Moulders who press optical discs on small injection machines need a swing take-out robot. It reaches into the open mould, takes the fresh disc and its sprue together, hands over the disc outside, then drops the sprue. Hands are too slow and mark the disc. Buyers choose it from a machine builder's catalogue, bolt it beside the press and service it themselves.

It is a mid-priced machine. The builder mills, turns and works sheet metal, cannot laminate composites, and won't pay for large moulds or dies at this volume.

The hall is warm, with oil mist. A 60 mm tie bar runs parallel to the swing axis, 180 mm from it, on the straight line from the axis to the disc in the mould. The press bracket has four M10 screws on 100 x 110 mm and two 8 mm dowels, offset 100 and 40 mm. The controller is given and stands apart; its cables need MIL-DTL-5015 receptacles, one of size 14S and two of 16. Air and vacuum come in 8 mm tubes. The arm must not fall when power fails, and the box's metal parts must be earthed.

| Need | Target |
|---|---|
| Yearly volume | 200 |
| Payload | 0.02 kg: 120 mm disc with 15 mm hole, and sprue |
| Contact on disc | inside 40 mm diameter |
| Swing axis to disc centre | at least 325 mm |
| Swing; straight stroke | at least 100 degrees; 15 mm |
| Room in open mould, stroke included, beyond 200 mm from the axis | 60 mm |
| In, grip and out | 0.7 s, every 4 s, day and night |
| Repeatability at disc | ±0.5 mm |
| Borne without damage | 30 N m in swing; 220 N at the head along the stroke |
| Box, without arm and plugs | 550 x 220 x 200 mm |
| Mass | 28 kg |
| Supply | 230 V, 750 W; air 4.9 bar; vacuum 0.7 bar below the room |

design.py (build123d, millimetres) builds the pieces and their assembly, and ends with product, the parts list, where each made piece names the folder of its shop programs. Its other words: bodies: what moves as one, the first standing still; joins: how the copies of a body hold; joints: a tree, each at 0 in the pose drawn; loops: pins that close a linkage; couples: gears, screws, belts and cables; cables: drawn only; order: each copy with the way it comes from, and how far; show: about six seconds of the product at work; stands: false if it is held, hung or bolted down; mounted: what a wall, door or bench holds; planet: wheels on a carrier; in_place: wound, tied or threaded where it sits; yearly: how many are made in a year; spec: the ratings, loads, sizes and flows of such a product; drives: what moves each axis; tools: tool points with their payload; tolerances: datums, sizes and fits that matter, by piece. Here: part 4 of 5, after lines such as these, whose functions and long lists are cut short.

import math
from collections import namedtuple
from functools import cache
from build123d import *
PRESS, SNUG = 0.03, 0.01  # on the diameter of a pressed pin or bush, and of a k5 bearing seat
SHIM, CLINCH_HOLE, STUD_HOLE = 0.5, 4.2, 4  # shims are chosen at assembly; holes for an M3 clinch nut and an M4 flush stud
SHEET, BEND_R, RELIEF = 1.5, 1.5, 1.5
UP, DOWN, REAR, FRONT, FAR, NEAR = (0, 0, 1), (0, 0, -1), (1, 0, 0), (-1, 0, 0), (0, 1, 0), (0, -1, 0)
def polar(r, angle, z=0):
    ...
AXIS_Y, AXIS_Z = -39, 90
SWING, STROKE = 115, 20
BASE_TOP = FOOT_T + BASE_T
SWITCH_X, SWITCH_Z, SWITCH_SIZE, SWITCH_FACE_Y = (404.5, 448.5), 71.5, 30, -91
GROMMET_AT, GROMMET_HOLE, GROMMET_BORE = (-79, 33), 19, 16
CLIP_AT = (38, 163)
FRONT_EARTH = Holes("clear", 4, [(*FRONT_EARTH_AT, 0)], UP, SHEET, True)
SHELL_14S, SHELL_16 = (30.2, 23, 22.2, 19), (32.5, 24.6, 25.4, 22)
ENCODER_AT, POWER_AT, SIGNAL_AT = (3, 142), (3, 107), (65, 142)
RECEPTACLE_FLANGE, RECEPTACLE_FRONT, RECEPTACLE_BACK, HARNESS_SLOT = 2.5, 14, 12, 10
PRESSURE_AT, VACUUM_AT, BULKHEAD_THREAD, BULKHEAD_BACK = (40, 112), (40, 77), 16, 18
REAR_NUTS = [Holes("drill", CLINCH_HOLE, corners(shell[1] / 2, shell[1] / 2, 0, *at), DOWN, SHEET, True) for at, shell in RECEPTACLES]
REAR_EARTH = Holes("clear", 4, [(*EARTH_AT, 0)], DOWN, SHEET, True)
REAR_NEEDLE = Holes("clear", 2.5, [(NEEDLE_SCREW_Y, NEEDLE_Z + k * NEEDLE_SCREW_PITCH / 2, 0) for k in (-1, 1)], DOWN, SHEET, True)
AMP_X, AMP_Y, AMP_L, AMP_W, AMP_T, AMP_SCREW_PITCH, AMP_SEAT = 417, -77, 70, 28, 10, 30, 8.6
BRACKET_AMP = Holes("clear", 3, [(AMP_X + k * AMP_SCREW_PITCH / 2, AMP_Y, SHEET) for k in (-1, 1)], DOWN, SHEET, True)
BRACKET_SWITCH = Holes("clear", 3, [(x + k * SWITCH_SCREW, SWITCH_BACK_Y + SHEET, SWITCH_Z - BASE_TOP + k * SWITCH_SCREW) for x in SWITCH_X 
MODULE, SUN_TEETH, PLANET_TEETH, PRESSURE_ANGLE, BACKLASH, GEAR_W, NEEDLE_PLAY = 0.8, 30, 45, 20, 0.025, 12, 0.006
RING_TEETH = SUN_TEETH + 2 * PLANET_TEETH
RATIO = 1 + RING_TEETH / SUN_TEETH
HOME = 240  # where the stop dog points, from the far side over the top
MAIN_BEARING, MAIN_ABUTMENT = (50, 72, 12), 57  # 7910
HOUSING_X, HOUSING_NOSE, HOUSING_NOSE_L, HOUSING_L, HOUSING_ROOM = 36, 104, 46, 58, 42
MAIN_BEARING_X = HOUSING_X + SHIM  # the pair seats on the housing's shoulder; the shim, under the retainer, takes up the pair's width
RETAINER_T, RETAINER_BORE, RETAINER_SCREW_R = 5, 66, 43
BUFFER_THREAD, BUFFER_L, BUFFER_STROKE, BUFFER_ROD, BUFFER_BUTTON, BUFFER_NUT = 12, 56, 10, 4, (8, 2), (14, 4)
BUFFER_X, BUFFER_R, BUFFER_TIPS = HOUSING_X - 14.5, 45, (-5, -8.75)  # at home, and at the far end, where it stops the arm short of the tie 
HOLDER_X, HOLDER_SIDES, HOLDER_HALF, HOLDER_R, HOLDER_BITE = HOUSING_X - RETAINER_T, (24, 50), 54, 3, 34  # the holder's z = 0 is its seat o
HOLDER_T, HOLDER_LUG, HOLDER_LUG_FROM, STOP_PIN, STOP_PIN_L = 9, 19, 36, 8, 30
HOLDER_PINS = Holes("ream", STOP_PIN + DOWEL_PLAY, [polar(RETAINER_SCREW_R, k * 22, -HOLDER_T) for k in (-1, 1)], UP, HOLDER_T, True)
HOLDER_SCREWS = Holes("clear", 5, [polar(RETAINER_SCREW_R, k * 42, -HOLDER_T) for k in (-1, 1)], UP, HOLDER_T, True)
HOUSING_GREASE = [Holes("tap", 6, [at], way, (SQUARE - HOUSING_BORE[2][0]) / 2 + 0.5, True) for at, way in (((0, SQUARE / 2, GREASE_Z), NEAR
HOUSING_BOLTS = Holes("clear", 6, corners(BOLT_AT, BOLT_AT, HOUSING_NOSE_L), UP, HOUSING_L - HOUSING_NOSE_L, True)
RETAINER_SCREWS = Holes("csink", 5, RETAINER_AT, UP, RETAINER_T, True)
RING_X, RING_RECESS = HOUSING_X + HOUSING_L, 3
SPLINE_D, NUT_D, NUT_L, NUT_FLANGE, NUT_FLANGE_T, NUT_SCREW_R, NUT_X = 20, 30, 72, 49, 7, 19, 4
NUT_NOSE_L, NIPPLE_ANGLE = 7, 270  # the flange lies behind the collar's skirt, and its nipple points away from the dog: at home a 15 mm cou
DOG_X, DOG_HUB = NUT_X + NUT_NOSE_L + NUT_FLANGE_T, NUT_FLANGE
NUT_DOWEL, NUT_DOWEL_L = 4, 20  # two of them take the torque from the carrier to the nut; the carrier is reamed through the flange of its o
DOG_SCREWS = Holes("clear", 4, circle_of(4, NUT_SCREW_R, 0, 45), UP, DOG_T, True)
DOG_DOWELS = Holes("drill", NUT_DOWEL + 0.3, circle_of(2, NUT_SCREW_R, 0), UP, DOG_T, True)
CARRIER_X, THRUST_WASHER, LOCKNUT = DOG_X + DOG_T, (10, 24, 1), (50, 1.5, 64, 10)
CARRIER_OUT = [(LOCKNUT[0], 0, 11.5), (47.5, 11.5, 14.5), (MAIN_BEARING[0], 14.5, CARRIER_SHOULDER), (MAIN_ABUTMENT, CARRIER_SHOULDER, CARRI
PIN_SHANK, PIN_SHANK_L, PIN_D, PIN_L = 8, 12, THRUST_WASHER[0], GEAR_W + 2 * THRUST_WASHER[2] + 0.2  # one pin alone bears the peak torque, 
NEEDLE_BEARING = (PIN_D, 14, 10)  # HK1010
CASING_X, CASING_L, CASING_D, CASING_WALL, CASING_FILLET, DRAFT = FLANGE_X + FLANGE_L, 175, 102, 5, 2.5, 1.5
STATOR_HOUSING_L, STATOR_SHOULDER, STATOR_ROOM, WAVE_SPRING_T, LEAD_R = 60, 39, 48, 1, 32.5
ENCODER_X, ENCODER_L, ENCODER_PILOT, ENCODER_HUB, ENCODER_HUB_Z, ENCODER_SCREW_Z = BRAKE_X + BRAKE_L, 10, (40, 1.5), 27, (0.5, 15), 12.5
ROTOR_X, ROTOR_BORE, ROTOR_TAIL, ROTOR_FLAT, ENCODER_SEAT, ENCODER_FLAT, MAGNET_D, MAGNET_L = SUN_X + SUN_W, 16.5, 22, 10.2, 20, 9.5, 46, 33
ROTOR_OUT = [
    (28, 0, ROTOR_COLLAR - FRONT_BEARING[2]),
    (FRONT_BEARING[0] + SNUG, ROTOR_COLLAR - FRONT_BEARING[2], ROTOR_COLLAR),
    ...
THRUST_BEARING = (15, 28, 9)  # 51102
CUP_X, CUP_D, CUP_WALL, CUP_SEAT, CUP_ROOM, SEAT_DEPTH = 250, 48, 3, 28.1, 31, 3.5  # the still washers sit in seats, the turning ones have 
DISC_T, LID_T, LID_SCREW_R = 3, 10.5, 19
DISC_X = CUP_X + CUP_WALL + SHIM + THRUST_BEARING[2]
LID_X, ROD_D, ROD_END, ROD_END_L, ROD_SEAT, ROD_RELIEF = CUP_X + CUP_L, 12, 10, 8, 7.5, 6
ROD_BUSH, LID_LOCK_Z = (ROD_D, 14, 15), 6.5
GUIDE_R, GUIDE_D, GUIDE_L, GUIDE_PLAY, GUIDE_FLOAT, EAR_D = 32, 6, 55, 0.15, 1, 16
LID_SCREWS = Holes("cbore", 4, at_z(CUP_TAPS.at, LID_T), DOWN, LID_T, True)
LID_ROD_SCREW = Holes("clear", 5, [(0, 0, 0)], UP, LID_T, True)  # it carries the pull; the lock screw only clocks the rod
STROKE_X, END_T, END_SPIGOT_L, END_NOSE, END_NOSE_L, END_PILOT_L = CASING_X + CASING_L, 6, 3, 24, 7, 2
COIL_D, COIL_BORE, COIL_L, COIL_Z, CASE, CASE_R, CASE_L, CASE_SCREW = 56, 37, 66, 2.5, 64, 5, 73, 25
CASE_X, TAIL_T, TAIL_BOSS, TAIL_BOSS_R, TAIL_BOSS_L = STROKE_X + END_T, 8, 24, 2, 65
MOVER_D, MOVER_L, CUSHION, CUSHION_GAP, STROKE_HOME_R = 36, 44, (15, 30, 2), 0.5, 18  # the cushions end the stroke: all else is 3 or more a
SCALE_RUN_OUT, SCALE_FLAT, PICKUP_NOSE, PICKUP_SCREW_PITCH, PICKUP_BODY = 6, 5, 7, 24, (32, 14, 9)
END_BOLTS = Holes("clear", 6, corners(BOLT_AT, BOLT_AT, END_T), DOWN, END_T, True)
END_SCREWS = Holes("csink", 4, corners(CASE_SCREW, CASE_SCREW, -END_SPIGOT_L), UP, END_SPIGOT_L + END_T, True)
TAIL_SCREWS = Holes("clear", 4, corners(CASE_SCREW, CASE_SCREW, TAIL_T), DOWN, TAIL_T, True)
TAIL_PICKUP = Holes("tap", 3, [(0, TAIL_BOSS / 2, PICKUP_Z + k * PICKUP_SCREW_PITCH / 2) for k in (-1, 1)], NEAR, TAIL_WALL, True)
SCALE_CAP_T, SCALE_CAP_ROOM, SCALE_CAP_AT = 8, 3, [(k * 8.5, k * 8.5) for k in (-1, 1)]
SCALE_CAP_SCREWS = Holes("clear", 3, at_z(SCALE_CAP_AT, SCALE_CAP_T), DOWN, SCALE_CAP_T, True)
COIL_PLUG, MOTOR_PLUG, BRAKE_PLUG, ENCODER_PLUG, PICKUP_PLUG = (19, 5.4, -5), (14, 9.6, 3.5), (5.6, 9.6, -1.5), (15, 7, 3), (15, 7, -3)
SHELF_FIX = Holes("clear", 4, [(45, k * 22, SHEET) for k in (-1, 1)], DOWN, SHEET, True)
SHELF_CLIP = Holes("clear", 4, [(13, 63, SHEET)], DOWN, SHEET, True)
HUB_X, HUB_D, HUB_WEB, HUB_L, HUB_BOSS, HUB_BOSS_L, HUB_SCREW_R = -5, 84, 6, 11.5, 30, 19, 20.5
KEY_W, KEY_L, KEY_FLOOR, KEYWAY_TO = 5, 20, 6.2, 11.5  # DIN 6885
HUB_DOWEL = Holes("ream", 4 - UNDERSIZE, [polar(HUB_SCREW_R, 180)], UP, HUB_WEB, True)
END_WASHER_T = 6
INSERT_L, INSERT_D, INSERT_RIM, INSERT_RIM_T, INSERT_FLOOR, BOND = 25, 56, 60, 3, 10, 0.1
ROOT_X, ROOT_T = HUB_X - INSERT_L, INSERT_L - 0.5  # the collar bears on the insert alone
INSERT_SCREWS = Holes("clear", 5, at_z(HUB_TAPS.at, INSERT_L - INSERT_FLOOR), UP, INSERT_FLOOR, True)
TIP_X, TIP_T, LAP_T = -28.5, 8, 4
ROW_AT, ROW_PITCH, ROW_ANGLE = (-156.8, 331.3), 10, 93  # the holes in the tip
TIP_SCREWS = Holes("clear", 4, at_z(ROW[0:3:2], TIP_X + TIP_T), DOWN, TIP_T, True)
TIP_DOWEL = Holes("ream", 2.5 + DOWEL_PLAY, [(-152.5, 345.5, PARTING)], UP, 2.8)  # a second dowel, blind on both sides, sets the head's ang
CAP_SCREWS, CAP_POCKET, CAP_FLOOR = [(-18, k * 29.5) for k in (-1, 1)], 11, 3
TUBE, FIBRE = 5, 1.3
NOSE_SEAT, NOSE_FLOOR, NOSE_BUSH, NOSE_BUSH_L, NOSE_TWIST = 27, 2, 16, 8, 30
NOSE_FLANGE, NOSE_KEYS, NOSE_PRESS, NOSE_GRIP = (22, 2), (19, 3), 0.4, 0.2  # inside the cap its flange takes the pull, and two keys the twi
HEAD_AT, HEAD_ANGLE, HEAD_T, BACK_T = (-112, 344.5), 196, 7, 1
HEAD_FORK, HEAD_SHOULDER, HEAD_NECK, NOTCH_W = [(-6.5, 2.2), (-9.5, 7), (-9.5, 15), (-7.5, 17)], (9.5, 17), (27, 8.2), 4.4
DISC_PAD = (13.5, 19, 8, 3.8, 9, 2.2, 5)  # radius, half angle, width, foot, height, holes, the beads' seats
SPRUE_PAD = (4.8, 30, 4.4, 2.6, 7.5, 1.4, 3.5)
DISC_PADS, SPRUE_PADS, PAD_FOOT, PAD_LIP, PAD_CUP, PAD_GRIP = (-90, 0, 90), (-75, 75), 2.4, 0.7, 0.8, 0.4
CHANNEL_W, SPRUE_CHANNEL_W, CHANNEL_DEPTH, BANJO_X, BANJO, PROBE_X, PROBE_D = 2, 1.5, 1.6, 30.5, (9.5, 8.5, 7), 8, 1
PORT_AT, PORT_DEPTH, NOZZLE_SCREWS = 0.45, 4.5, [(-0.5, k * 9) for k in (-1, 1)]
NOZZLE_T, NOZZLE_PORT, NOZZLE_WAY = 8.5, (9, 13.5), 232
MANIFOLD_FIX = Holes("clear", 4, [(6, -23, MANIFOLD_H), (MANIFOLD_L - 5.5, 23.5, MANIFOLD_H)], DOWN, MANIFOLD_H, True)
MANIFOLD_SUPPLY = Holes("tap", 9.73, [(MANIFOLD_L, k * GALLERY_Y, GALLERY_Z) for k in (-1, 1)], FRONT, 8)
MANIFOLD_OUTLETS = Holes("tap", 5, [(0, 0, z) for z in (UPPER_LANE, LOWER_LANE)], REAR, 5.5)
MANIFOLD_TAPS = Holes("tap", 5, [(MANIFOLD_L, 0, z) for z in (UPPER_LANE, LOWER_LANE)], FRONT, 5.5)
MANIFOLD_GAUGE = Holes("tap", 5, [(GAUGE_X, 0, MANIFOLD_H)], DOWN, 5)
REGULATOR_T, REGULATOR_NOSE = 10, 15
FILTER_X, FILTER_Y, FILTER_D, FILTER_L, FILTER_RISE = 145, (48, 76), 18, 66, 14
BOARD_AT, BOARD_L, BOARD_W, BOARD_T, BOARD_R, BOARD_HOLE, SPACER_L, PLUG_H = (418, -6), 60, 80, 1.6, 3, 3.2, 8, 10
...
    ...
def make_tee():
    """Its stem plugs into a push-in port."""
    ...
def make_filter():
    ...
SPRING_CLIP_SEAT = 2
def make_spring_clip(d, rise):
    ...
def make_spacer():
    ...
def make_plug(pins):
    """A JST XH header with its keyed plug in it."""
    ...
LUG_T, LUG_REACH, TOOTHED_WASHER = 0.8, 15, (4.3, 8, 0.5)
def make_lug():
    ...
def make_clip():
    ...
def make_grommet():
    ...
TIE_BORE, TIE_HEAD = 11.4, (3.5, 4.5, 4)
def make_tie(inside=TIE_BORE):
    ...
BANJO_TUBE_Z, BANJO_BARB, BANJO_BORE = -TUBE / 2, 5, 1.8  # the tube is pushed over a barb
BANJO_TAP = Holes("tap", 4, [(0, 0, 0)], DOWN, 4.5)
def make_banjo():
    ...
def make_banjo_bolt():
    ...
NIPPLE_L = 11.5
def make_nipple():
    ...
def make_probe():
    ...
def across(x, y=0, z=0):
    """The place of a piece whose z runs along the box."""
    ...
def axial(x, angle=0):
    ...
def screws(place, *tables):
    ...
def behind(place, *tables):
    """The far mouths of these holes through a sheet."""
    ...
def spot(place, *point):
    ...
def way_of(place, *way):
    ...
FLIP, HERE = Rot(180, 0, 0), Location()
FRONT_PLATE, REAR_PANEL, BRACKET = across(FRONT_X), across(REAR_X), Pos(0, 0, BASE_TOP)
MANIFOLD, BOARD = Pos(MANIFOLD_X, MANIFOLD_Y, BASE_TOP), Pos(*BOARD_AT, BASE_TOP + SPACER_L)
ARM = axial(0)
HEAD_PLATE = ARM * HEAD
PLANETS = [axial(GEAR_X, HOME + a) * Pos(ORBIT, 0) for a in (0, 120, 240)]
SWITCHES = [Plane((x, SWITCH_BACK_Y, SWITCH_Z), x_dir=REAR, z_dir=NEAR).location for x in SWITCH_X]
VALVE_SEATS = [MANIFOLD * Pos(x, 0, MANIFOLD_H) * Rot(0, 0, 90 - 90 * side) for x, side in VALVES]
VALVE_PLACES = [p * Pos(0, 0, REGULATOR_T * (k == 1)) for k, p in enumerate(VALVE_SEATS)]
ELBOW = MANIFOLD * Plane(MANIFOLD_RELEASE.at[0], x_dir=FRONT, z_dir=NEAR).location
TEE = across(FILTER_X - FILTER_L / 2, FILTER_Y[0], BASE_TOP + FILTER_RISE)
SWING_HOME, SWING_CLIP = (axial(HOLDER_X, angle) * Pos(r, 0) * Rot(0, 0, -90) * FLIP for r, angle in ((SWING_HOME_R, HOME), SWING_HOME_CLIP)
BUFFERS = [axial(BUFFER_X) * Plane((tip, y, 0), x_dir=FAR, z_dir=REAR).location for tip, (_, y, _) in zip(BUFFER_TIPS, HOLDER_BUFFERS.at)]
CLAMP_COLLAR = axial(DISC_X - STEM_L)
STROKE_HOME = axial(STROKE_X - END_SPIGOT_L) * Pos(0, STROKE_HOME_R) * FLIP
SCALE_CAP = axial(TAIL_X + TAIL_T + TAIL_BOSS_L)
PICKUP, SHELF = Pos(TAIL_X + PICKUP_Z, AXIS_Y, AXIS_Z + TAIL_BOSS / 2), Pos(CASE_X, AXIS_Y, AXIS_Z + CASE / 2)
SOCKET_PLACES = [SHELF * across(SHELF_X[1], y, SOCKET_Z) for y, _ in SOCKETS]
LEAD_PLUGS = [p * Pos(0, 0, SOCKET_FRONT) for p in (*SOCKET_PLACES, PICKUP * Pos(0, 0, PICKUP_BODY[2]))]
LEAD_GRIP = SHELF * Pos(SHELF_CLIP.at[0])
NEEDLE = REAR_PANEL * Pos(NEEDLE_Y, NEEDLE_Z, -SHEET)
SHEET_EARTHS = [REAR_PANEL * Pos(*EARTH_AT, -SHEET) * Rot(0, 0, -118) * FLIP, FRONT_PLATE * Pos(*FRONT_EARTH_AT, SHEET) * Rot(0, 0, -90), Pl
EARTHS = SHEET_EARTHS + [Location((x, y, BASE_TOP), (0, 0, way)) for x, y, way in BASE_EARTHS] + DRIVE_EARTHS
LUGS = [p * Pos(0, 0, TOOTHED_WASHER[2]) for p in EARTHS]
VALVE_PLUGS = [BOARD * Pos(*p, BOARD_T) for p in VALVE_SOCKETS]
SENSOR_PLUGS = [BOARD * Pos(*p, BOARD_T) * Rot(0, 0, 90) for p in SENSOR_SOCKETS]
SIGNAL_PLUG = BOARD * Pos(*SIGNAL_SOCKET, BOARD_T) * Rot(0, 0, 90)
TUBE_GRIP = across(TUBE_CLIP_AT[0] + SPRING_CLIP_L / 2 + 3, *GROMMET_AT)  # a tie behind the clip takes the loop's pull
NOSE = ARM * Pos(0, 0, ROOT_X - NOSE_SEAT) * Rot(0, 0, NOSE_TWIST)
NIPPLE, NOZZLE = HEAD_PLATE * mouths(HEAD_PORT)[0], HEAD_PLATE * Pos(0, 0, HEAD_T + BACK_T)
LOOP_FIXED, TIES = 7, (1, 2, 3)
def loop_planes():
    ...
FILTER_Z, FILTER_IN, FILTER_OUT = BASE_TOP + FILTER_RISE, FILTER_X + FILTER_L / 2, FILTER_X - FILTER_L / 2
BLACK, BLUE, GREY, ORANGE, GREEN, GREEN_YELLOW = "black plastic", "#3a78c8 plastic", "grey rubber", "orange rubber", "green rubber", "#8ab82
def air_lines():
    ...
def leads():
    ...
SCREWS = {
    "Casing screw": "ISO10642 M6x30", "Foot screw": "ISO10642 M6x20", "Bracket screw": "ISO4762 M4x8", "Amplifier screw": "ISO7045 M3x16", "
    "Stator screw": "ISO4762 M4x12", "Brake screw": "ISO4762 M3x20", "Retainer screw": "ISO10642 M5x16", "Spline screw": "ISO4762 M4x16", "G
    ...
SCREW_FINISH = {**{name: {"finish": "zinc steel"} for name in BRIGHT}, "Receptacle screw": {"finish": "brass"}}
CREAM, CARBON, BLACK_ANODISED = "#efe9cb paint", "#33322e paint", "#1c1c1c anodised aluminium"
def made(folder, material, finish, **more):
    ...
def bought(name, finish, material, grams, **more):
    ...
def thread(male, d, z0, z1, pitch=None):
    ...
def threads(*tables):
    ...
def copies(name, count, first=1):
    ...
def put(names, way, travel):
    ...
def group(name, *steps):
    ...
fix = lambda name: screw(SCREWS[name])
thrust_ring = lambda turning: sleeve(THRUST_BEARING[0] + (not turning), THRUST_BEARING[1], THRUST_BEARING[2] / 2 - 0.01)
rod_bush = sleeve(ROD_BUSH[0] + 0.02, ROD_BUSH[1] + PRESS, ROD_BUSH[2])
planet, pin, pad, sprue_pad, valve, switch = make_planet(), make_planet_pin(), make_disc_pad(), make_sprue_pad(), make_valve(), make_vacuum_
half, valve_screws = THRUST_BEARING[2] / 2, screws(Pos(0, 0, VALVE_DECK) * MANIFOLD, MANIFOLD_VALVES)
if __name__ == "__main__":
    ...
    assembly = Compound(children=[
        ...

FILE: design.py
        *[p * Pos(0, 0, r + SET_SCREW_L - ENCODER_HUB / 2) * fix("Encoder set screw") for p, r in zip(screws(axial(ENCODER_X, HOME), *ENCODER_SET), (ENCODER_FLAT, ROTOR_OUT[-1][0] / 2))],  # Encoder set screw
        axial(RING_X) * make_ring_gear(),  # Ring gear-1
        axial(HOUSING_X) * make_bearing_housing(),  # Bearing housing-1
        *[p * fix("Gear bolt") for p in screws(axial(HOUSING_X), HOUSING_BOLTS)],  # Gear bolt
        screws(axial(HOUSING_X), HOUSING_GREASE[0])[0] * make_grease_fitting("Gear nipple"),  # Gear nipple-1
        screws(axial(HOUSING_X), HOUSING_GREASE[1])[0] * make_grease_fitting("Gear vent"),  # Gear vent-1
        *[axial(MAIN_BEARING_X + k * MAIN_BEARING[2]) * race(MAIN_BEARING, True) for k in (0, 1)],  # Main bearing inner
        *[axial(MAIN_BEARING_X + k * MAIN_BEARING[2]) * race(MAIN_BEARING, False) for k in (0, 1)],  # Main bearing outer

        axial(HOUSING_X) * sleeve(RETAINER_BORE, MAIN_BEARING[1] - 0.2, SHIM, 0.05),  # Bearing shim-1
        axial(HOUSING_X - RETAINER_T) * make_bearing_retainer(),  # Bearing retainer-1
        *[p * fix("Retainer screw") for p in screws(axial(HOUSING_X - RETAINER_T), RETAINER_SCREWS)],  # Retainer screw
        *[axial(HOLDER_X) * Pos(p) * dowel(STOP_PIN, STOP_PIN_L) for p in HOLDER_PINS.at],  # Stop pin
        axial(HOLDER_X) * make_buffer_holder(),  # Buffer holder-1
        *[p * fix("Holder screw") for p in screws(axial(HOLDER_X), HOLDER_SCREWS)],  # Holder screw
        *[p * make_buffer() for p in BUFFERS],  # Buffer
        *[p * make_buffer_plunger() for p in BUFFERS],  # Buffer plunger
        *[p * Pos(0, 0, HOLDER_SIDES[1] - tip) * make_buffer_nut() for p, tip in zip(BUFFERS, BUFFER_TIPS)],  # Buffer nut
        SWING_HOME * make_proximity(),  # Home switch-1
        SWING_HOME * Pos(0, 0, PROXIMITY_SEAT) * fix("Swing home screw"),  # Swing home screw-1
        axial(CARRIER_X, HOME) * make_carrier(),  # Carrier-1
        axial(MAIN_BEARING_X - LOCKNUT[3], HOME) * make_locknut(),  # Locknut-1
        *[p * planet for p in PLANETS],  # Planet
        *[p * Pos(0, 0, (GEAR_W - NEEDLE_BEARING[2]) / 2) * sleeve(PIN_D + NEEDLE_PLAY, NEEDLE_BEARING[1] + PRESS, NEEDLE_BEARING[2]) for p in PLANETS],  # Needle bearing
        *[p * Pos(0, 0, -THRUST_WASHER[2]) * pin for p in PLANETS],  # Planet pin
        *[p * Pos(0, 0, z) * sleeve(PIN_D + 0.1, *THRUST_WASHER[1:], 0.1) for z in (-THRUST_WASHER[2], GEAR_W + 0.2) for p in PLANETS],  # Thrust washer
        axial(DOG_X, HOME) * make_stop_dog(),  # Stop dog-1
        *[axial(NUT_X + NUT_NOSE_L, HOME) * Pos(p) * dowel(NUT_DOWEL, NUT_DOWEL_L) for p in DOG_DOWELS.at],  # Nut dowel
        axial(NUT_X, HOME) * make_spline_nut(),  # Spline nut-1
        screws(axial(NUT_X, HOME), NUT_GREASE)[0] * make_grease_fitting("Spline nipple"),  # Spline nipple-1
        *[p * fix("Spline screw") for p in screws(axial(DOG_X - NUT_SEAT, HOME), DOG_SCREWS)],  # Spline screw
        axial(SHAFT_X, HOME) * make_spline_shaft(),  # Spline shaft-1
        # stroke drive
        axial(CUP_X) * make_coupling_cup(),  # Coupling cup-1
        axial(CUP_X + CUP_WALL) * sleeve(20, THRUST_BEARING[1] - 0.2, SHIM, 0.05),  # Coupling shim-1
        *[axial(x) * thrust_ring(False) for x in (DISC_X - 2 * half, DISC_X + DISC_T + half + 0.01)],  # Thrust bearing seat
        *[axial(x) * thrust_ring(True) for x in (DISC_X - half + 0.01, DISC_X + DISC_T)],  # Thrust bearing ring
        axial(DISC_X) * make_coupling_disc(),  # Coupling disc-1
        CLAMP_COLLAR * make_clamp_collar(),  # Clamp collar-1
        CLAMP_COLLAR * Plane(CLAMP_SEAT, z_dir=REAR).location * fix("Clamp screw"),  # Clamp screw-1
        axial(LID_X) * make_coupling_lid(),  # Coupling lid-1
        *[p * fix("Lid screw") for p in screws(axial(LID_X), LID_SCREWS)],  # Lid screw
        axial(LID_X + LID_LOCK_Z) * Pos(LOCK_FLAT + 16, 0) * Rot(0, 90, 0) * fix("Rod lock screw"),  # Rod lock screw-1
        screws(axial(LID_X), LID_ROD_SCREW)[0] * fix("Rod screw"),  # Rod screw-1
        axial(LID_X + LID_T) * Pos(0, -GUIDE_R) * make_guide_bush(),  # Guide bush-1
        axial(CASE_X - 0.5 - GUIDE_L) * Pos(0, -GUIDE_R) * dowel(GUIDE_D, GUIDE_L),  # Guide pin-1
        axial(STROKE_X) * make_stroke_flange(),  # Stroke flange-1
        axial(CASE_X) * make_stroke_case(),  # Stroke case-1
        axial(TAIL_X) * make_stroke_cover(),  # Stroke cover-1
        axial(CASE_X + COIL_Z) * sleeve(COIL_BORE, COIL_D - 0.06, COIL_L, 1),  # Stroke coil-1
        axial(ROD_X) * make_magnet_rod(),  # Magnet rod-1
        *[axial(x) * rod_bush for x in (STROKE_X - END_NOSE_L, TAIL_X - END_PILOT_L)],  # Rod bush
        *[axial(x) * sleeve(*CUSHION) for x in (CASE_X + END_PILOT_L, TAIL_X - END_PILOT_L - CUSHION[2])],  # Cushion
        *[p * fix("Case screw") for p in screws(axial(STROKE_X), END_SCREWS)],  # Case screw
        *[p * fix("Tail screw") for p in screws(axial(TAIL_X), TAIL_SCREWS)],  # Tail screw
        SCALE_CAP * make_scale_cap(),  # Scale cap-1
        *[p * fix("Scale cap screw") for p in screws(SCALE_CAP, SCALE_CAP_SCREWS)],  # Scale cap screw
        SCALE_CAP * Pos(0, 0, SCALE_CAP_T) * make_breather(),  # Scale breather-1
        *[p * fix("Stroke bolt") for p in screws(axial(STROKE_X), END_BOLTS)],  # Stroke bolt
        PICKUP * make_pickup(),  # Stroke pickup-1
        *[p * fix("Pickup screw") for p in screws(Pos(0, 0, PICKUP_BODY[2]) * axial(TAIL_X), TAIL_PICKUP)],  # Pickup screw
        STROKE_HOME * make_proximity(),  # Home switch-2
        STROKE_HOME * Pos(0, 0, PROXIMITY_SEAT) * fix("Stroke home screw"),  # Stroke home screw-1
        # arm and head
        axial(SHAFT_X + KEY_Z, HOME) * Pos(KEY_FLOOR, 0) * make_key(),  # Key-1
        axial(HUB_X, HOME) * make_collar(),  # Collar-1
        axial(HUB_X - HUB_BOSS_L - END_WASHER_T) * make_end_washer(),  # End washer-1
        axial(HUB_X - HUB_BOSS_L - END_WASHER_T) * FLIP * fix("Shaft screw"),  # Shaft screw-1
        axial(HUB_X - INSERT_FLOOR, HOME) * Pos(HUB_DOWEL.at[0]) * dowel(4, 16),  # Root dowel-1
        axial(ROOT_X, HOME) * make_root_insert(),  # Root insert-1
        *[p * fix("Root screw") for p in screws(axial(ROOT_X, HOME), INSERT_SCREWS)],  # Root screw
        ARM * make_arm_front(),  # Arm front-1
        ARM * make_arm_back(),  # Arm back-1
        axial(ROOT_X) * make_cap(),  # Cap-1
        NOSE * make_nose_bush(),  # Nose bush-1
        NOSE * Pos(0, 0, -NOSE_FLOOR - TIE_HEAD[2] / 2) * Rot(0, 0, 180) * make_tie(NOSE_BUSH - 2 * NOSE_GRIP),  # Nose tie-1
        *[axial(ROOT_X - CAP_FLOOR) * Pos(*p) * FLIP * fix("Cap screw") for p in CAP_SCREWS],  # Cap screw
        HEAD_PLATE * make_head_plate(),  # Head plate-1
        HEAD_PLATE * Pos(0, 0, HEAD_T) * make_head_back(),  # Head back-1
        *[HEAD_PLATE * Rot(0, 0, a) * pad for a in DISC_PADS],  # Disc pad
        *[HEAD_PLATE * Rot(0, 0, a) * sprue_pad for a in SPRUE_PADS],  # Sprue pad
        ARM * Pos(*ROW_AT, TIP_X) * Rot(0, 0, ROW_ANGLE) * make_clamp_bar(),  # Clamp bar-1
        *[p * fix("Head screw") for p in screws(ARM, TIP_SCREWS)],  # Head screw
        ARM * Pos(*ROW_AT, TIP_X) * dowel(3, 6),  # Head dowel-1
        ARM * Pos(TIP_DOWEL.at[0]) * Pos(0, 0, -2.5) * dowel(2.5, 5),  # Lap dowel-1
        HEAD_PLATE * Pos(BANJO_X, 0) * make_banjo(),  # Banjo-1
        HEAD_PLATE * Pos(BANJO_X, 0, HEAD_T + BACK_T) * make_banjo_bolt(),  # Banjo bolt-1
        NIPPLE * make_nipple(),  # Nipple-1
        HEAD_PLATE * Pos(PROBE_X, 0) * make_probe(),  # Fibre probe-1
        NOZZLE * make_blow_nozzle(),  # Blow nozzle-1
        *[NOZZLE * Pos(*p, NOZZLE_T) * fix("Nozzle screw") for p in NOZZLE_SCREWS],  # Nozzle screw
        # air parts
        MANIFOLD * make_manifold(),  # Manifold-1
        *[p * fix("Manifold screw") for p in screws(MANIFOLD, MANIFOLD_FIX)],  # Manifold screw
        VALVE_PLACES[0] * valve,  # Disc valve-1
        VALVE_PLACES[2] * valve,  # Sprue valve-1
        *[p * valve for p in VALVE_PLACES[1::2]],  # Pressure valve
        VALVE_SEATS[1] * make_regulator(),  # Release regulator-1
        *[p * fix("Valve screw") for p in valve_screws[:2] + valve_screws[4:]],  # Valve screw
        *[p * Pos(0, 0, REGULATOR_T) * fix("Regulator screw") for p in valve_screws[2:4]],  # Regulator screw
        ELBOW * make_elbow(),  # Release elbow-1
        TEE * make_tee(),  # Release tee-1
        *[p * make_fitting(8) for p in screws(MANIFOLD, MANIFOLD_SUPPLY)],  # Supply fitting
        *[p * make_fitting(TUBE) for p in screws(MANIFOLD, MANIFOLD_OUTLETS, MANIFOLD_TAPS)[:3]],  # Line fitting
        *[p * make_fitting(4) for p in screws(MANIFOLD, MANIFOLD_TAPS, MANIFOLD_GAUGE)[1:]],  # Gauge fitting
        *[Pos(FILTER_X, y, BASE_TOP) * make_spring_clip(FILTER_D, FILTER_RISE) for y in FILTER_Y],  # Filter clip
        *[p * make_spring_clip(TIE_BORE, GROMMET_AT[1] - BASE_TOP) for p in (Pos(*TUBE_CLIP_AT, BASE_TOP), LEAD_GRIP)],  # Tube clip
        *[p * Pos(0, 0, SPRING_CLIP_SEAT) * fix("Spring clip screw") for p in (*[Pos(FILTER_X, y, BASE_TOP) for y in FILTER_Y], Pos(*TUBE_CLIP_AT, BASE_TOP), LEAD_GRIP)],  # Spring clip screw
        behind(SHELF, SHELF_CLIP)[0] * make_hex_nut(),  # Clip nut-1
        *[across(FILTER_X, y, FILTER_Z) * make_filter() for y in FILTER_Y],  # Filter
        NEEDLE * make_needle_valve(),  # Needle valve-1
        *[p * fix("Needle screw") for p in screws(REAR_PANEL, REAR_NEEDLE)],  # Needle screw
        *[REAR_PANEL * Pos(*p) * make_bulkhead() for p in (PRESSURE_AT, VACUUM_AT)],  # Air port
        *[REAR_PANEL * Pos(*p, BULKHEAD_L) * sleeve(8, 15, 2, 0.5) for p in (PRESSURE_AT, VACUUM_AT)],  # Release ring
        *[REAR_PANEL * Pos(*p, -SHEET - 4) * make_bulkhead_nut() for p in (PRESSURE_AT, VACUUM_AT)],  # Port nut
        FRONT_PLATE * Pos(*GROMMET_AT) * make_grommet(),  # Grommet-1
        *[p * make_tie() for p in (*[loop_planes()[k] * Rot(0, 0, -70) for k in TIES], TUBE_GRIP)],  # Cable tie
        # electrics
        *[p * switch for p in SWITCHES],  # Vacuum switch
        *[p * Pos(0, DISPLAY_Y, SWITCH_SIZE) * make_display() for p in SWITCHES],  # Switch display
        *[p * fix("Switch screw") for p in screws(BRACKET, BRACKET_SWITCH)],  # Switch screw
        Pos(AMP_X, AMP_Y, BASE_TOP + SHEET) * make_amplifier(),  # Fibre amplifier-1
        *[p * fix("Amplifier screw") for p in screws(Pos(0, 0, AMP_SEAT) * BRACKET, BRACKET_AMP)],  # Amplifier screw
        REAR_PANEL * Pos(*ENCODER_AT) * make_receptacle(SHELL_14S, [(8, 6), (4, 2.4)]),  # Encoder receptacle-1
        REAR_PANEL * Pos(*POWER_AT) * make_receptacle(SHELL_16, [(9, 7.2), (3, 2.6)]),  # Power receptacle-1
        REAR_PANEL * Pos(*SIGNAL_AT) * make_receptacle(SHELL_16, [(10, 7.5), (4, 3.2)]),  # Signal receptacle-1
        *[p * fix("Receptacle screw") for p in screws(Pos(RECEPTACLE_FLANGE, 0, 0) * REAR_PANEL, *REAR_NUTS)],  # Receptacle screw
        *[p * fix("Earth screw") for p in screws(REAR_PANEL, REAR_EARTH) + screws(FRONT_PLATE, FRONT_EARTH)],  # Earth screw
        SHEET_EARTHS[2] * Pos(0, 0, -SHEET) * make_stud(),  # Earth stud-1
        *[p * sleeve(*TOOTHED_WASHER, 0.05) for p in EARTHS],  # Toothed washer
        *[p * make_lug() for p in LUGS],  # Earth lug
        *[p * Pos(0, 0, LUG_T) * make_hex_nut() for p in LUGS[:3]],  # Earth nut
        *[p * Pos(0, 0, LUG_T) * fix("Base earth screw") for p in LUGS[3:8]],  # Base earth screw
        *[p * Pos(0, 0, LUG_T) * fix("Drive earth screw") for p in LUGS[8:]],  # Drive earth screw
        *[p * make_clip() for p in (FRONT_PLATE * Pos(*CLIP_AT, SHEET), SWING_CLIP)],  # Lead clip
        SHELF * make_plug_bracket(),  # Plug bracket-1
        *[p * fix("Plug bracket screw") for p in screws(SHELF, SHELF_FIX)],  # Plug bracket screw
        SOCKET_PLACES[0] * make_socket(COIL_PLUG),  # Coil socket-1
        SOCKET_PLACES[1] * make_socket(MOTOR_PLUG),  # Motor socket-1
        SOCKET_PLACES[2] * make_socket(BRAKE_PLUG),  # Brake socket-1
        SOCKET_PLACES[3] * make_socket(ENCODER_PLUG),  # Encoder socket-1
        LEAD_PLUGS[0] * make_lead_plug(COIL_PLUG),  # Coil plug-1
        LEAD_PLUGS[1] * make_lead_plug(MOTOR_PLUG),  # Motor plug-1
        LEAD_PLUGS[2] * make_lead_plug(BRAKE_PLUG),  # Brake plug-1
        LEAD_PLUGS[3] * make_lead_plug(ENCODER_PLUG),  # Encoder plug-1
        LEAD_PLUGS[4] * make_lead_plug(PICKUP_PLUG),  # Pickup plug-1
        *[Pos(p) * make_spacer() for p in SPACERS],  # Spacer
        BOARD * make_junction_board(),  # Junction board-1
        *[BOARD * Pos(p) * fix("Board screw") for p in BOARD_HOLES],  # Board screw
        *[p * make_plug(2) for p in VALVE_PLUGS],  # Valve plug
        *[p * make_plug(3) for p in SENSOR_PLUGS],  # Sensor plug
        SIGNAL_PLUG * make_plug(SIGNAL_PINS),  # Signal plug-1
    ])

ALUMINIUM, SWING_MOTOR, STROKE_MOTOR = "aluminium 6061-T6", "frameless servo motor 75 x 43, 200 V 400 W, 2.1 N m, 6.3 N m peak, with thermal protector", "tubular linear servo motor 56 x 66, 200 V 100 W, 70 N, 220 N peak, with thermal protector, scale on its rod"
SPLINE, BRAKE = "ball spline 20, lightly preloaded, long flanged nut 30 x 72 with a front wiper, static moment 165 N m, ends machined, flange reamed for two dowels", "spring-applied brake 24 V 6 W, 2 N m, bore 22"
ENCODER, GEARS = "hollow-shaft encoder 17 bit, 5 V, bore 20, set-screw hub", "matched planetary gear set 5 to 1, module 0.8, hardened and ground, backlash 0.05 a mesh"
BUFFER = "hydraulic shock absorber M12x1, stroke 10, 16 J, with side-load button"
VACUUM_SWITCH, AIR_PORT = "digital vacuum switch 30 x 30, 24 V, -101 to +101 kPa", "push-in bulkhead union 8 mm, M16x1"
CLINCHED = {"Front plate-1": copies("Clinch nut", 3), "Sensor bracket-1": ["Clinch nut-4"], "Rear panel-1": copies("Clinch nut", 15, 5)}
SHELLS = ["Arm front-1", "Arm back-1"]
PLUGS = copies("Valve plug", 4) + copies("Sensor plug", 5) + ["Signal plug-1"]
LEAD_SOCKETS = ["Coil socket-1", "Motor socket-1", "Brake socket-1", "Encoder socket-1"]
HARNESS_PLUGS = ["Coil plug-1", "Motor plug-1", "Brake plug-1", "Encoder plug-1", "Pickup plug-1"]
# Disc release: pressure gallery > regulator, 0.5 bar > valve > side outlet > tee behind the filter > pads, so no air blows back through the filter.
# The disc is handed over first. The controller opens the sprue's blow only once the disc's switch has dropped, so the sprue never leaves through the disc's hole.
FLOWS = [
    {"of": "air", "bar": 0.7, "in": spot(HEAD_PLATE, *polar(DISC_PAD[0], PAD_REACH, 2 - DISC_PAD[4])), "out": spot(HEAD_PLATE, BANJO_X + BANJO[0] / 2 + BANJO_BARB - 1, 0, BANJO_TUBE_Z), "bore": 1.2},
    {"of": "air", "bar": 0.7, "in": spot(HEAD_PLATE, *polar(SPRUE_PAD[0], -SPRUE_REACH, 2 - SPRUE_PAD[4])), "out": spot(NIPPLE, 0, 0, NIPPLE_L - 2), "bore": 1.2},
    {"of": "air", "bar": 4.9, "in": spot(NOZZLE, *(Vector(NOZZLE_PORT) + Vector(polar(2, NOZZLE_WAY, NOZZLE_T / 2)))), "out": spot(NOZZLE, NOTCH_W / 2 + 0.5, 0, NOZZLE_T / 2), "bore": 1.2},
]

product = {
    "name": "Swing take-out robot for optical discs",
    "yearly": 200,
    "pieces": {
        "Base plate": made("base_plate", ALUMINIUM, BLACK_ANODISED),
        "Foot plate": made("foot_plate", "mild steel S235", "blackened steel"),
        "Cover": made("cover", "steel DC01", CREAM),
        "Front plate": made("front_plate", "steel DC01", CREAM),
        "Rear panel": made("rear_panel", "steel DC01", "#3a3a38 paint"),
        "Sensor bracket": made("sensor_bracket", "steel DC01", "black paint"),
        "Drive casing": made("drive_casing", "aluminium A356", "aluminium"),
        "Stator housing": made("stator_housing", ALUMINIUM, "aluminium"),
        "Motor flange": made("motor_flange", ALUMINIUM, "aluminium"),
        "Rotor shaft": made("rotor_shaft", "alloy steel 42CrMo4", "steel"),
        "Bearing housing": made("bearing_housing", ALUMINIUM, BLACK_ANODISED),
        "Bearing retainer": made("bearing_retainer", "steel C45", "blackened steel"),
        "Carrier": made("carrier", "alloy steel 42CrMo4", "steel", threads=[thread(True, LOCKNUT[0], 0, CARRIER_OUT[0][2], LOCKNUT[1])]),
        "Locknut": made("locknut", "steel C45", "blackened steel", threads=[thread(False, LOCKNUT[0], 0, LOCKNUT[3], LOCKNUT[1])]),
        "Planet pin": made("planet_pin", "bearing steel 100Cr6", "steel"),
        "Stop dog": made("stop_dog", "structural steel S355", "blackened steel"),
        "Buffer holder": made("buffer_holder", ALUMINIUM, "aluminium"),
        "Coupling cup": made("coupling_cup", "steel C45", "blackened steel"),
        "Coupling disc": made("coupling_disc", "alloy steel 42CrMo4", "steel"),
        "Coupling lid": made("coupling_lid", "steel C45", "blackened steel"),  # steel, for the home switch to see
        "Guide bush": made("guide_bush", "acetal (POM)", "white plastic"),
        "Stroke flange": made("stroke_flange", ALUMINIUM, "aluminium"),
        "Stroke case": made("stroke_case", ALUMINIUM, BLACK_ANODISED),
        "Stroke cover": made("stroke_cover", ALUMINIUM, "aluminium"),
        "Scale cap": made("scale_cap", ALUMINIUM, "aluminium"),
        "Plug bracket": made("plug_bracket", "steel DC01", "black paint"),
        "Collar": made("collar", "steel C45", "blackened steel"),
        "End washer": made("end_washer", "steel C45", "blackened steel"),
        "Root insert": made("root_insert", ALUMINIUM, "aluminium"),
        "Arm front": made("arm_front", "aluminium 7075-T6", CARBON),
        "Arm back": made("arm_back", "aluminium 7075-T6", CARBON),
        "Cap": made("cap", "PA12", "#d63329 paint"),
        "Nose bush": made("nose_bush", "rubber NBR", "black rubber"),
        "Head plate": made("head_plate", "aluminium 7075-T6", "#57503f anodised aluminium"),
        "Head back": made("head_back", "aluminium 5052-H32", "#3d3c39 anodised aluminium"),
        "Clamp bar": made("clamp_bar", ALUMINIUM, "#9c8582 anodised aluminium"),
        "Disc pad": made("disc_pad", "silicone", "#b5d6c8 plastic"),
        "Sprue pad": made("sprue_pad", "silicone", "#d5e0d6 plastic"),
        "Blow nozzle": made("blow_nozzle", "resin", "#c9ccb4 plastic"),
        "Manifold": made("manifold", ALUMINIUM, "aluminium"),
        "Junction board": made("junction_board", "FR4", "green plastic"),
        **{name: {"bought": size, **SCREW_FINISH.get(name, {})} for name, size in SCREWS.items()},
        "Casing dowel": {"bought": "ISO2338 6x16"},
        "Gear dowel": {"bought": "ISO2338 5x45"},
        "Stop pin": bought("hardened dowel pin ISO 8734 8x30", "steel", "steel", 12),
        "Nut dowel": bought("hardened dowel pin ISO 8734 4x20", "steel", "steel", 2),
        "Guide pin": bought("hardened and ground dowel pin ISO 8734 6x55", "steel", "steel", 12),
        "Root dowel": {"bought": "ISO2338 4x16"},
        "Head dowel": {"bought": "ISO2338 3x6"},
        "Lap dowel": {"bought": "ISO2338 2.5x5"},
        "Earth nut": {"bought": "ISO4032 M4"},
        "Clip nut": {"bought": "ISO4032 M4"},
        "Clinch nut": {"bought": "CLINCH M3"},
        "Earth stud": {"bought": "STUD M4x10", "finish": CREAM},  # its head is painted over, its thread masked
        "Toothed washer": bought("toothed washer DIN 6798 A 4.3", "zinc steel", "steel", 0.2),
        "Bearing shim": bought("housing shim 66x72x0.5, chosen so that the retainer clamps the outer rings", "steel", "steel", 2.5),
        "Coupling shim": bought("shim DIN 988 20x28x0.5, chosen to take out the end play", "steel", "steel", 1),

        "Key": bought("parallel key DIN 6885 A 5x5x20", "steel", "steel", 4),
        "Swing stator": bought(SWING_MOTOR, "copper", "steel", 720),
        "Swing magnets": bought(SWING_MOTOR, "steel", "steel", 235),
        "Sun gear": bought(GEARS, "steel", "steel", 32),
        "Planet": bought(GEARS, "steel", "steel", 80),
        "Ring gear": bought(GEARS, "blackened steel", "steel", 560),
        "Shaft seal": bought("sealing ring G 15x21x3, NBR", "black rubber", "rubber NBR", 1),
        **{name: bought(kind, "zinc steel", "steel", grams, threads=[thread(True, GREASE_FITTINGS[name][0], 0, -GREASE_FITTINGS[name][1])])
           for name, kind, grams in (("Gear nipple", "grease nipple DIN 71412 M6", 3), ("Gear vent", "grease relief vent M6, 0.1 bar", 3), ("Spline nipple", "grease nipple M4, cone head as DIN 71412", 2))},
        "Front bearing inner": bought("ball bearing 6806-2RS 30x42x7", "steel", "steel", 10),
        "Front bearing outer": bought("ball bearing 6806-2RS 30x42x7", "steel", "steel", 16),
        "Rear bearing inner": {"bought": "BEARING 6805"},
        "Rear bearing outer": {"bought": "BEARING 6805"},
        "Main bearing inner": bought("sealed angular contact ball bearing 7910 DB 50x72x12", "steel", "steel", 50),
        "Main bearing outer": bought("sealed angular contact ball bearing 7910 DB 50x72x12", "steel", "steel", 80),
        "Thrust bearing seat": bought("thrust ball bearing 51102 15x28x9", "steel", "steel", 12),
        "Thrust bearing ring": bought("thrust ball bearing 51102 15x28x9", "steel", "steel", 11),
        "Wave spring": bought("wave spring washer for a 37 mm bearing, 1.8 free, 1 fitted, 60 N", "steel", "spring steel", 1),
        "Needle bearing": bought("drawn cup needle bearing HK1010, selected for 6 um of play", "steel", "steel", 4),
        "Thrust washer": bought("thrust washer AS1024", "steel", "steel", 3),
        "Brake": bought(BRAKE, "zinc steel", "steel", 230, threads=threads(BRAKE_TAPS)),
        "Brake disc": bought(BRAKE, "steel", "steel", 35),
        "Encoder": bought(ENCODER, BLACK_ANODISED, "aluminium", 45),
        "Encoder disc": bought(ENCODER, "aluminium", "aluminium", 15, threads=threads(*ENCODER_SET)),
        "Spline nut": bought(SPLINE, "steel", "steel", 270, threads=threads(NUT_GREASE)),
        "Spline shaft": bought(SPLINE, "steel", "steel", 465, threads=threads(SHAFT_TAP)),
        "Buffer": bought(BUFFER, "blackened steel", "steel", 32, threads=[thread(True, BUFFER_THREAD, BUFFER_BUTTON[1] + BUFFER_STROKE, BUFFER_BUTTON[1] + BUFFER_STROKE + BUFFER_L - 4)]),
        "Buffer plunger": bought(BUFFER, "steel", "steel", 3),
        "Buffer nut": bought("lock nut M12x1", "zinc steel", "steel", 2, threads=[thread(False, BUFFER_THREAD, 0, BUFFER_NUT[1])]),
        "Clamp collar": bought("one-piece clamp collar 15x34x10", "blackened steel", "steel", 50, threads=threads(CLAMP_TAP)),
        "Home switch": bought("flat inductive proximity switch 24 V, 4 mm", "#d8a020 plastic", "PBT-GF30", 3),
        "Stroke coil": bought(STROKE_MOTOR, "copper", "steel", 650),
        "Magnet rod": bought(STROKE_MOTOR, "steel", "steel", 450, threads=threads(ROD_TAP)),
        "Stroke pickup": bought("optical linear encoder head 5 V, 5 um, with socket", BLACK, "PBT-GF30", 20),
        "Rod bush": bought("PTFE-lined dry bush 12x14x15", "bronze", "bronze", 5),
        "Cushion": bought("rubber washer 15x30x2", "black rubber", "rubber", 1),
        "Scale breather": bought("breather M5 with a sintered bronze filter", "brass", "brass", 3, threads=[thread(True, 5, 0, -4)]),
        "Banjo": bought("banjo fitting M4 with a barb for 5 mm tube, square body, with captive seal", "nickel", "brass", 4, threads=threads(BANJO_TAP)),
        "Banjo bolt": bought("hollow banjo bolt M4x12 with captive seal", "nickel", "brass", 1, threads=[thread(True, 4, 0, -12)]),
        "Nipple": bought("hose nipple M5 for 5 mm tube, knurled nut, with captive seal", "nickel", "brass", 3, threads=[thread(True, 5, 0, -3.5)]),
        "Fibre probe": bought("reflective fibre-optic sensor head, side-bent sleeve 1 mm, with bend-resistant fibre for R4", "stainless steel", "stainless steel", 0.2),
        **{name: bought(f"{kind}, 24 V 2.5 W, manifold mount with gasket", "#c9c9c4 plastic", "PBT-GF30", 80) for name, kind in (
            ("Disc valve", "2/2 solenoid valve for vacuum"), ("Sprue valve", "3/2 solenoid valve for vacuum, venting when off"), ("Pressure valve", "2/2 solenoid valve for air to 7 bar, orifice 1.2"))},
        **{name: bought(f"push-in fitting {size} for {tube} mm tube, with captive seal", "nickel", "brass", grams, threads=[thread(True, FITTINGS[tube][0], 0, -FITTINGS[tube][1])])
           for name, size, tube, grams in (("Supply fitting", "G1/8", 8, 12), ("Line fitting", "M5", TUBE, 4), ("Gauge fitting", "M5", 4, 3))},
        "Release regulator": bought("sandwich pressure regulator for the valve's supply, set to 0.5 bar, with gasket", "aluminium", "aluminium", 30),
        "Release elbow": bought("push-in elbow M5 for 5 mm tube, with captive seal", "nickel", "brass", 6, threads=[thread(True, 5, 0, -4)]),
        "Release tee": bought("push-in tee with a plug-in stem, for 5 mm tube", "white plastic", "PBT-GF30", 4),
        "Filter": bought("in-line vacuum filter for 5 mm tube", "clear", "PC", 12),
        "Filter clip": bought("spring clip for an 18 mm filter", "white plastic", "acetal (POM)", 3),
        "Tube clip": bought("spring clip for an 11 mm bundle", "white plastic", "acetal (POM)", 2),
        "Needle valve": bought("needle valve for 5 mm tube, panel mount, with lock nut", "nickel", "brass", 45, threads=threads(NEEDLE_TAPS)),
        "Air port": bought(AIR_PORT, "nickel", "brass", 25, threads=[thread(True, BULKHEAD_THREAD, 0, -10, 1)]),
        "Release ring": bought(AIR_PORT, "white plastic", "acetal (POM)", 0.5),
        "Port nut": bought("bulkhead nut M16x1", "nickel", "brass", 4, threads=[thread(False, BULKHEAD_THREAD, 0, 4, 1)]),
        "Grommet": bought("rubber grommet 16 x 19", "black rubber", "rubber", 1),
        "Cable tie": bought("cable tie 2.5 mm", BLACK, "PA6", 0.2),
        "Nose tie": bought("cable tie 2.5 mm, drawn tight", BLACK, "PA6", 0.2),
        "Vacuum switch": bought(VACUUM_SWITCH, "#b5a655 plastic", "PBT-GF30", 55, threads=threads(SWITCH_TAPS)),
        "Switch display": bought(VACUUM_SWITCH, "#4a2622 plastic", "PC", 0.3),
        "Fibre amplifier": bought("fibre-optic sensor amplifier 24 V 1 W", "#26262b plastic", "PC", 25),
        "Encoder receptacle": bought("round box receptacle, shell 14S, 12 pins", "nickel", "aluminium", 18),
        "Power receptacle": bought("round box receptacle, shell 16, 12 pins, 250 V 10 A", "#1f211d paint", "aluminium", 24),
        "Signal receptacle": bought("round box receptacle, shell 16, 14 pins", "#1f211d paint", "aluminium", 24),
        "Earth lug": bought("ring terminal M4 for 1.5 mm2", "tin", "copper", 1),
        "Lead clip": bought("self-adhesive nylon cable clip for 3 mm", "white plastic", "PA6", 0.5),
        "Spacer": bought("hexagon spacer M3 x 8, male and female", "brass", "brass", 2, threads=[thread(True, 3, 0, -6), thread(False, 3, SPACER_L, SPACER_L - 5.5)]),
        **{f"{name} {half}": bought(f"keyed {kind} {half} with latch, {rating}", "white plastic", "PA6", grams) for half in ("socket", "plug")
           for name, kind, rating, grams in (("Coil", "6-way single-row", "600 V 5 A", 2), ("Motor", "6-way two-row", "600 V 9 A", 3), ("Brake", "2-way", "600 V 9 A", 1), ("Encoder", "8-way", "250 V 5 A, key A", 2))},
        "Pickup plug": bought("keyed 8-way plug with latch, 250 V 5 A, key B", "white plastic", "PA6", 2),
        "Valve plug": bought("JST XH header and plug, 2 pins", "white plastic", "PA6", 0.5),
        "Sensor plug": bought("JST XH header and plug, 3 pins", "white plastic", "PA6", 0.6),
        "Signal plug": bought("JST XH header and plug, 12 pins", "white plastic", "PA6", 2),
    },
    "bodies": {
        "frame": ["Base plate-1"],
        "carrier": ["Carrier-1", "Locknut-1", "Stop dog-1", "Spline nut-1", "Spline nipple-1", *copies("Spline screw", 4), *copies("Nut dowel", 2), *copies("Main bearing inner", 2), *copies("Planet pin", 3), *copies("Thrust washer", 6)],
        "rotor": ["Rotor shaft-1", "Sun gear-1", "Shaft seal-1", "Swing magnets-1", "Front bearing inner-1", "Rear bearing inner-1", "Brake disc-1", "Encoder disc-1", *copies("Encoder set screw", 2)],
        **{f"planet {k}": [f"Planet-{k}", f"Needle bearing-{k}"] for k in (1, 2, 3)},
        "arm": [
            "Spline shaft-1", "Coupling disc-1", "Clamp collar-1", "Clamp screw-1", *copies("Thrust bearing ring", 2), "Key-1", "Collar-1", "End washer-1", "Shaft screw-1", "Root dowel-1", "Root insert-1",
            *copies("Root screw", 4), *SHELLS, "Cap-1", "Nose bush-1", "Nose tie-1", *copies("Cap screw", 2), "Head plate-1", "Head back-1", *copies("Disc pad", 3), *copies("Sprue pad", 2),
            "Clamp bar-1", *copies("Head screw", 2), "Head dowel-1", "Lap dowel-1", "Banjo-1", "Banjo bolt-1", "Nipple-1", "Fibre probe-1", "Blow nozzle-1", *copies("Nozzle screw", 2)],
        "rod": ["Magnet rod-1", "Coupling cup-1", "Coupling lid-1", *copies("Lid screw", 4), "Rod screw-1", "Rod lock screw-1", "Guide bush-1", "Coupling shim-1", *copies("Thrust bearing seat", 2)],
    },
    # The locknut and all screws of the carrier, encoder hub, coupling, hub, cap and head take medium thread-locker
    # Grease: lithium soap with synthetic oil, EP, NLGI 1; 30 g in the gear room, 2 g in the spline nut, 1 g in the coupling. Both nipples are reached with the cover off and the arm at home, every 2000 hours
    "joins": [
        *[[c, "Base plate-1", "press"] for c in copies("Casing dowel", 2)],
        *[[c, sheet, "press"] for sheet, nuts in CLINCHED.items() for c in nuts], ["Earth stud-1", "Cover-1", "press"], ["Lead clip-1", "Front plate-1", "glue"], ["Lead clip-2", "Bearing retainer-1", "glue"],
        *[[c, "Carrier-1", "press"] for c in copies("Nut dowel", 2)],
        ["Gear dowel-1", "Drive casing-1", "press"], ["Swing stator-1", "Stator housing-1", "glue"], ["Swing magnets-1", "Rotor shaft-1", "glue"],
        ["Front bearing inner-1", "Rotor shaft-1", "press"], ["Rear bearing inner-1", "Rotor shaft-1", "press"], ["Sun gear-1", "Rotor shaft-1", "press"], ["Shaft seal-1", "Rotor shaft-1", "press"],
        *[[f"Planet pin-{k}", "Carrier-1", "press"] for k in (1, 2, 3)], *[[f"Needle bearing-{k}", f"Planet-{k}", "press"] for k in (1, 2, 3)],
        *[[f"Stop pin-{k}", "Bearing housing-1", "press"] for k in (1, 2)], ["Clamp collar-1", "Coupling disc-1", "clamp"], ["Coupling disc-1", "Spline shaft-1", "clamp"],
        ["Guide bush-1", "Coupling lid-1", "press"], ["Guide pin-1", "Stroke flange-1", "press"], ["Stroke coil-1", "Stroke case-1", "glue"],
        ["Rod bush-1", "Stroke flange-1", "press"], ["Rod bush-2", "Stroke cover-1", "press"], ["Cushion-1", "Stroke flange-1", "glue"], ["Cushion-2", "Stroke cover-1", "glue"],
        ["Root dowel-1", "Collar-1", "press"], [*SHELLS, "glue"], *[["Root insert-1", c, "glue"] for c in SHELLS], ["Nose bush-1", "Cap-1", "press"], ["Nose tie-1", "Nose bush-1", "clamp"],
        ["Head back-1", "Head plate-1", "glue"], ["Head dowel-1", "Head plate-1", "press"], ["Lap dowel-1", "Head plate-1", "press"], ["Fibre probe-1", "Head plate-1", "glue"],
        *[[c, "Head plate-1", "snap"] for c in copies("Disc pad", 3) + copies("Sprue pad", 2)],
        *[[f"Filter-{k}", f"Filter clip-{k}", "snap"] for k in (1, 2)], ["Grommet-1", "Front plate-1", "snap"], ["Release tee-1", "Filter-1", "press"],
        *[[c, "Plug bracket-1", "snap"] for c in LEAD_SOCKETS], *[[plug, socket, "snap"] for plug, socket in zip(HARNESS_PLUGS, [*LEAD_SOCKETS, "Stroke pickup-1"])],
        *[[c, "Junction board-1", "solder"] for c in PLUGS],  # only the header is soldered, and its plug pulls out
    ],
    "joints": [
        {"name": "swing", "type": "hinge", "on": "frame", "moves": "carrier", "at": [MAIN_BEARING_X + MAIN_BEARING[2], AXIS_Y, AXIS_Z], "axis": FRONT, "range": [0, SWING]},
        {"name": "stroke", "type": "slide", "on": "carrier", "moves": "arm", "at": [NUT_X + NUT_L / 2, AXIS_Y, AXIS_Z], "axis": FRONT, "range": [0, STROKE]},
        {"name": "rotor", "type": "hinge", "on": "frame", "moves": "rotor", "at": [CASING_X + STATOR_ROOM / 2, AXIS_Y, AXIS_Z], "axis": FRONT},
        *[{"name": f"planet {k}", "type": "hinge", "on": "carrier", "moves": f"planet {k}", "at": spot(p, 0, 0, GEAR_W / 2), "axis": FRONT} for k, p in enumerate(PLANETS, 1)],
        {"name": "rod", "type": "slide", "on": "frame", "moves": "rod", "at": [CASE_X + CASE_L / 2, AXIS_Y, AXIS_Z], "axis": FRONT, "range": [-CUSHION_GAP, STROKE + CUSHION_GAP]},
    ],
    "loops": [{"between": ["rod", "arm"], "at": [DISC_X + DISC_T / 2, AXIS_Y, AXIS_Z], "axis": FRONT}],
    "couples": [
        {"follows": "rotor", "drive": "swing", "ratio": RATIO, "between": ["Sun gear-1", "Planet-1"], "planet": True},
        *[{"follows": f"planet {k}", "drive": "swing", "ratio": -RING_TEETH / PLANET_TEETH, "between": [f"Planet-{k}", "Ring gear-1"], "planet": True} for k in (1, 2, 3)],
    ],
    "drives": [
        {"joint": "swing", "by": ["Swing stator-1", "Swing magnets-1"], "rated": 10, "peak": 30, "speed": 1260, "brake": True},  # through 5 to 1, at 95 %
        {"joint": "stroke", "by": ["Stroke coil-1", "Magnet rod-1"], "rated": 70, "peak": 220, "speed": 500},  # the rod has a slide of its own and pushes the arm's shaft
    ],
    "tools": [{"on": "Head plate-1", "at": spot(HEAD_PLATE, 0, 0, -DISC_PAD[4]), "payload_kg": 0.02}],
    # Supply: the controller stands apart, and takes 200 to 230 V, 3.75 A through its own breaker. Its stop circuit lets both motors brake under power, then cuts their rails and the brake; 24 V stays on, so the vacuum holds.
    # Swing motor rail, 200 V, 2.8 A, 8.5 A peak: swing amplifier > power receptacle > orange 4 x 0.75 mm2 > motor plug, two rows > stator.
    # Stroke motor rail, 200 V, 1 A, 3.2 A peak: stroke amplifier > power receptacle > orange 4 x 0.75 mm2 > coil plug, one row > coil.
    # Thermal protectors of both motors, in series: a thin pair in each orange cable > power receptacle > stop circuit.
    # Brake, 24 V, 0.25 A: brake output > power receptacle > black 2 x 0.3 mm2 > brake plug.
    # Earth, 1.5 mm2, on toothed washers: power receptacle > rear panel and base; base > front plate; base > cover; base > drive casing; base > stroke case. All other joints of the box's metal parts are kept free of paint, anodising and blackening.
    # Encoder rail, 5 V, 0.3 A: both amplifiers > encoder receptacle > green screened leads > encoder plug, key A > swing encoder; pickup plug, key B > stroke pickup.
    # Control rail, 24 V, 0.7 A: controller > signal receptacle > grey 12-core > junction board, fused at 1 A.
    # Four valves, 0.1 A each: sinking outputs > board J2 to J5. Two vacuum switches, fibre amplifier and two home switches: board J6 to J10 > inputs.
    "cables": air_lines() + leads(),
    "order": [
        {"put": ["Base plate-1"]},
        put(copies("Casing dowel", 2), UP, 20),
        group("bracket", "Sensor bracket-1", put("Clinch nut-4", FAR, 10)), put("@bracket", UP, 30), put(copies("Bracket screw", 2), UP, 20), put("Fibre amplifier-1", UP, 20), put(copies("Amplifier screw", 2), UP, 20),
        *[put([f"Vacuum switch-{k}", f"Switch display-{k}"], NEAR, 45) for k in (1, 2)], put(copies("Switch screw", 4), FAR, 15),
        put(copies("Spacer", 3), UP, 15), group("board", "Junction board-1", put(PLUGS, UP, 10)), put("@board", UP, 15), put(copies("Board screw", 3), UP, 70),
        put([*copies("Filter clip", 2), "Tube clip-1"], UP, 20), put(copies("Spring clip screw", 3), UP, 30),
        group("rotor", "Rotor shaft-1", put("Swing magnets-1", REAR, 95), put(["Front bearing inner-1", "Front bearing outer-1"], FRONT, 25), put(["Rear bearing inner-1", "Rear bearing outer-1"], REAR, 55),
              put("Shaft seal-1", FRONT, 20), put("Sun gear-1", FRONT, 20)),
        group("swing motor", "Stator housing-1", put("Swing stator-1", FRONT, 55), put("Wave spring-1", FRONT, 65), put("@rotor", FRONT, 105), put("Motor flange-1", FRONT, 45),
              put(copies("Stator screw", 4), FRONT, 30), put(["Brake-1", "Brake disc-1"], REAR, 45), put(copies("Brake screw", 3), REAR, 45),
              put(["Encoder-1", "Encoder disc-1"], REAR, 25), *[put(f"Encoder set screw-{k}", way_of(p, 0, 0, 1), 25) for k, p in enumerate(screws(axial(0, HOME), *ENCODER_SET), 1)],
              put(copies("Encoder screw", 3), REAR, 30)),
        *[group(f"planet {k}", f"Planet-{k}", put(f"Needle bearing-{k}", REAR, 15)) for k in (1, 2, 3)],
        group("carrier", "Carrier-1", put(copies("Thrust washer", 3), REAR, 10), *[put(f"@planet {k}", REAR, 20) for k in (1, 2, 3)], put(copies("Thrust washer", 3, 4), REAR, 10), put(copies("Planet pin", 3), REAR, 35)),
        group("output stage", "Bearing housing-1", *[put([f"Main bearing inner-{k}", f"Main bearing outer-{k}"], FRONT, 35) for k in (2, 1)], put("Bearing shim-1", FRONT, 15), put("Bearing retainer-1", FRONT, 15),
              put(copies("Retainer screw", 3), FRONT, 25), put(copies("Stop pin", 2), FRONT, 25), put("Home switch-1", FRONT, 15), put("Swing home screw-1", FRONT, 15), put("Lead clip-2", FRONT, 15),
              put("Gear nipple-1", UP, 15), put("Gear vent-1", FAR, 15), put("@carrier", REAR, 80), put("Locknut-1", FRONT, 25), put(copies("Nut dowel", 2), FRONT, 15), put("Stop dog-1", FRONT, 20)),
        group("buffers", "Buffer holder-1", *[put([f"Buffer-{k}", f"Buffer plunger-{k}"], FAR, 60) for k in (1, 2)], put(copies("Buffer nut", 2), FAR, 20)),
        group("spline", ["Spline nut-1", "Spline shaft-1"], put("Spline nipple-1", way_of(axial(0, HOME + NIPPLE_ANGLE), 1, 0, 0), 10)),
        group("lid", "Coupling lid-1", put("Guide bush-1", REAR, 15)),
        group("coupling", "Coupling cup-1", put("Coupling shim-1", REAR, 30), put(["Thrust bearing seat-1", "Thrust bearing ring-1"], REAR, 30), put("Coupling disc-1", REAR, 45),
              put(["Thrust bearing seat-2", "Thrust bearing ring-2"], REAR, 15), put("@lid", REAR, 15), put(copies("Lid screw", 4), REAR, 25), put("Clamp collar-1", FRONT, 20)),
        group("stroke flange", "Stroke flange-1", put("Rod bush-1", FRONT, 25), put("Cushion-1", REAR, 10), put("Guide pin-1", FRONT, 15), put("Home switch-2", FRONT, 15), put("Stroke home screw-1", FRONT, 15)),
        group("stroke cover", "Stroke cover-1", put("Rod bush-2", FRONT, 25), put("Cushion-2", FRONT, 10),
              put("Scale cap-1", REAR, 15), put(copies("Scale cap screw", 2), REAR, 20), put("Scale breather-1", REAR, 15)),
        group("stroke motor", "Stroke case-1", put(["Stroke coil-1", "Magnet rod-1"], FRONT, 155), put("@stroke flange", FRONT, 45), put(copies("Case screw", 4), FRONT, 30),
              put("@stroke cover", REAR, 85), put(copies("Tail screw", 4), REAR, 80), put("Stroke pickup-1", UP, 30), put(copies("Pickup screw", 2), UP, 25),
              put("@coupling", FRONT, 45), put("Rod lock screw-1", FAR, 25), put("Rod screw-1", FRONT, 65)),
        group("plug bracket", "Plug bracket-1", put("Tube clip-2", UP, 10), put("Spring clip screw-4", UP, 25), put("Clip nut-1", DOWN, 10), put(LEAD_SOCKETS, FRONT, 12)),
        group("drive", "Drive casing-1", put("Gear dowel-1", FRONT, 20), put("@swing motor", FRONT, 140), put("Ring gear-1", FRONT, 35),
              put("@output stage", FRONT, 40), put(copies("Gear bolt", 4), FRONT, 70), put("@spline", FRONT, 250), put(copies("Spline screw", 4), FRONT, 25),
              put("@buffers", FRONT, 60), put(copies("Holder screw", 2), FRONT, 30), put("@stroke motor", REAR, 80), put(copies("Stroke bolt", 4), REAR, 25), put("Clamp screw-1", FAR, 65),
              put("@plug bracket", UP, 30), put(copies("Plug bracket screw", 2), UP, 30)),
        put("@drive", UP, 75), put("Foot plate-1", DOWN, 20), put(copies("Casing screw", 4) + copies("Foot screw", 4), DOWN, 35),
        group("valve block", "Manifold-1", put("Release regulator-1", UP, 15), put(["Disc valve-1", "Sprue valve-1", *copies("Pressure valve", 2)], UP, 15),
              put(copies("Valve screw", 6) + copies("Regulator screw", 2), UP, 60), put(copies("Line fitting", 2), FRONT, 15), put("Release elbow-1", NEAR, 20),
              put([*copies("Supply fitting", 2), "Line fitting-3", "Gauge fitting-1"], REAR, 15), put("Gauge fitting-2", UP, 15)),
        put("@valve block", UP, 30), put(copies("Manifold screw", 2), UP, 45),
        put(copies("Filter", 2), UP, 25), put("Release tee-1", FRONT, 15),
        put(copies("Toothed washer", 5, 4), UP, 10), put(copies("Earth lug", 5, 4), UP, 10), put(copies("Base earth screw", 5), UP, 15),
        *[put(f"{name}-{first + n}", way, 15) for n, way in enumerate((FAR, NEAR)) for name, first in (("Toothed washer", 9), ("Earth lug", 9), ("Drive earth screw", 1))],
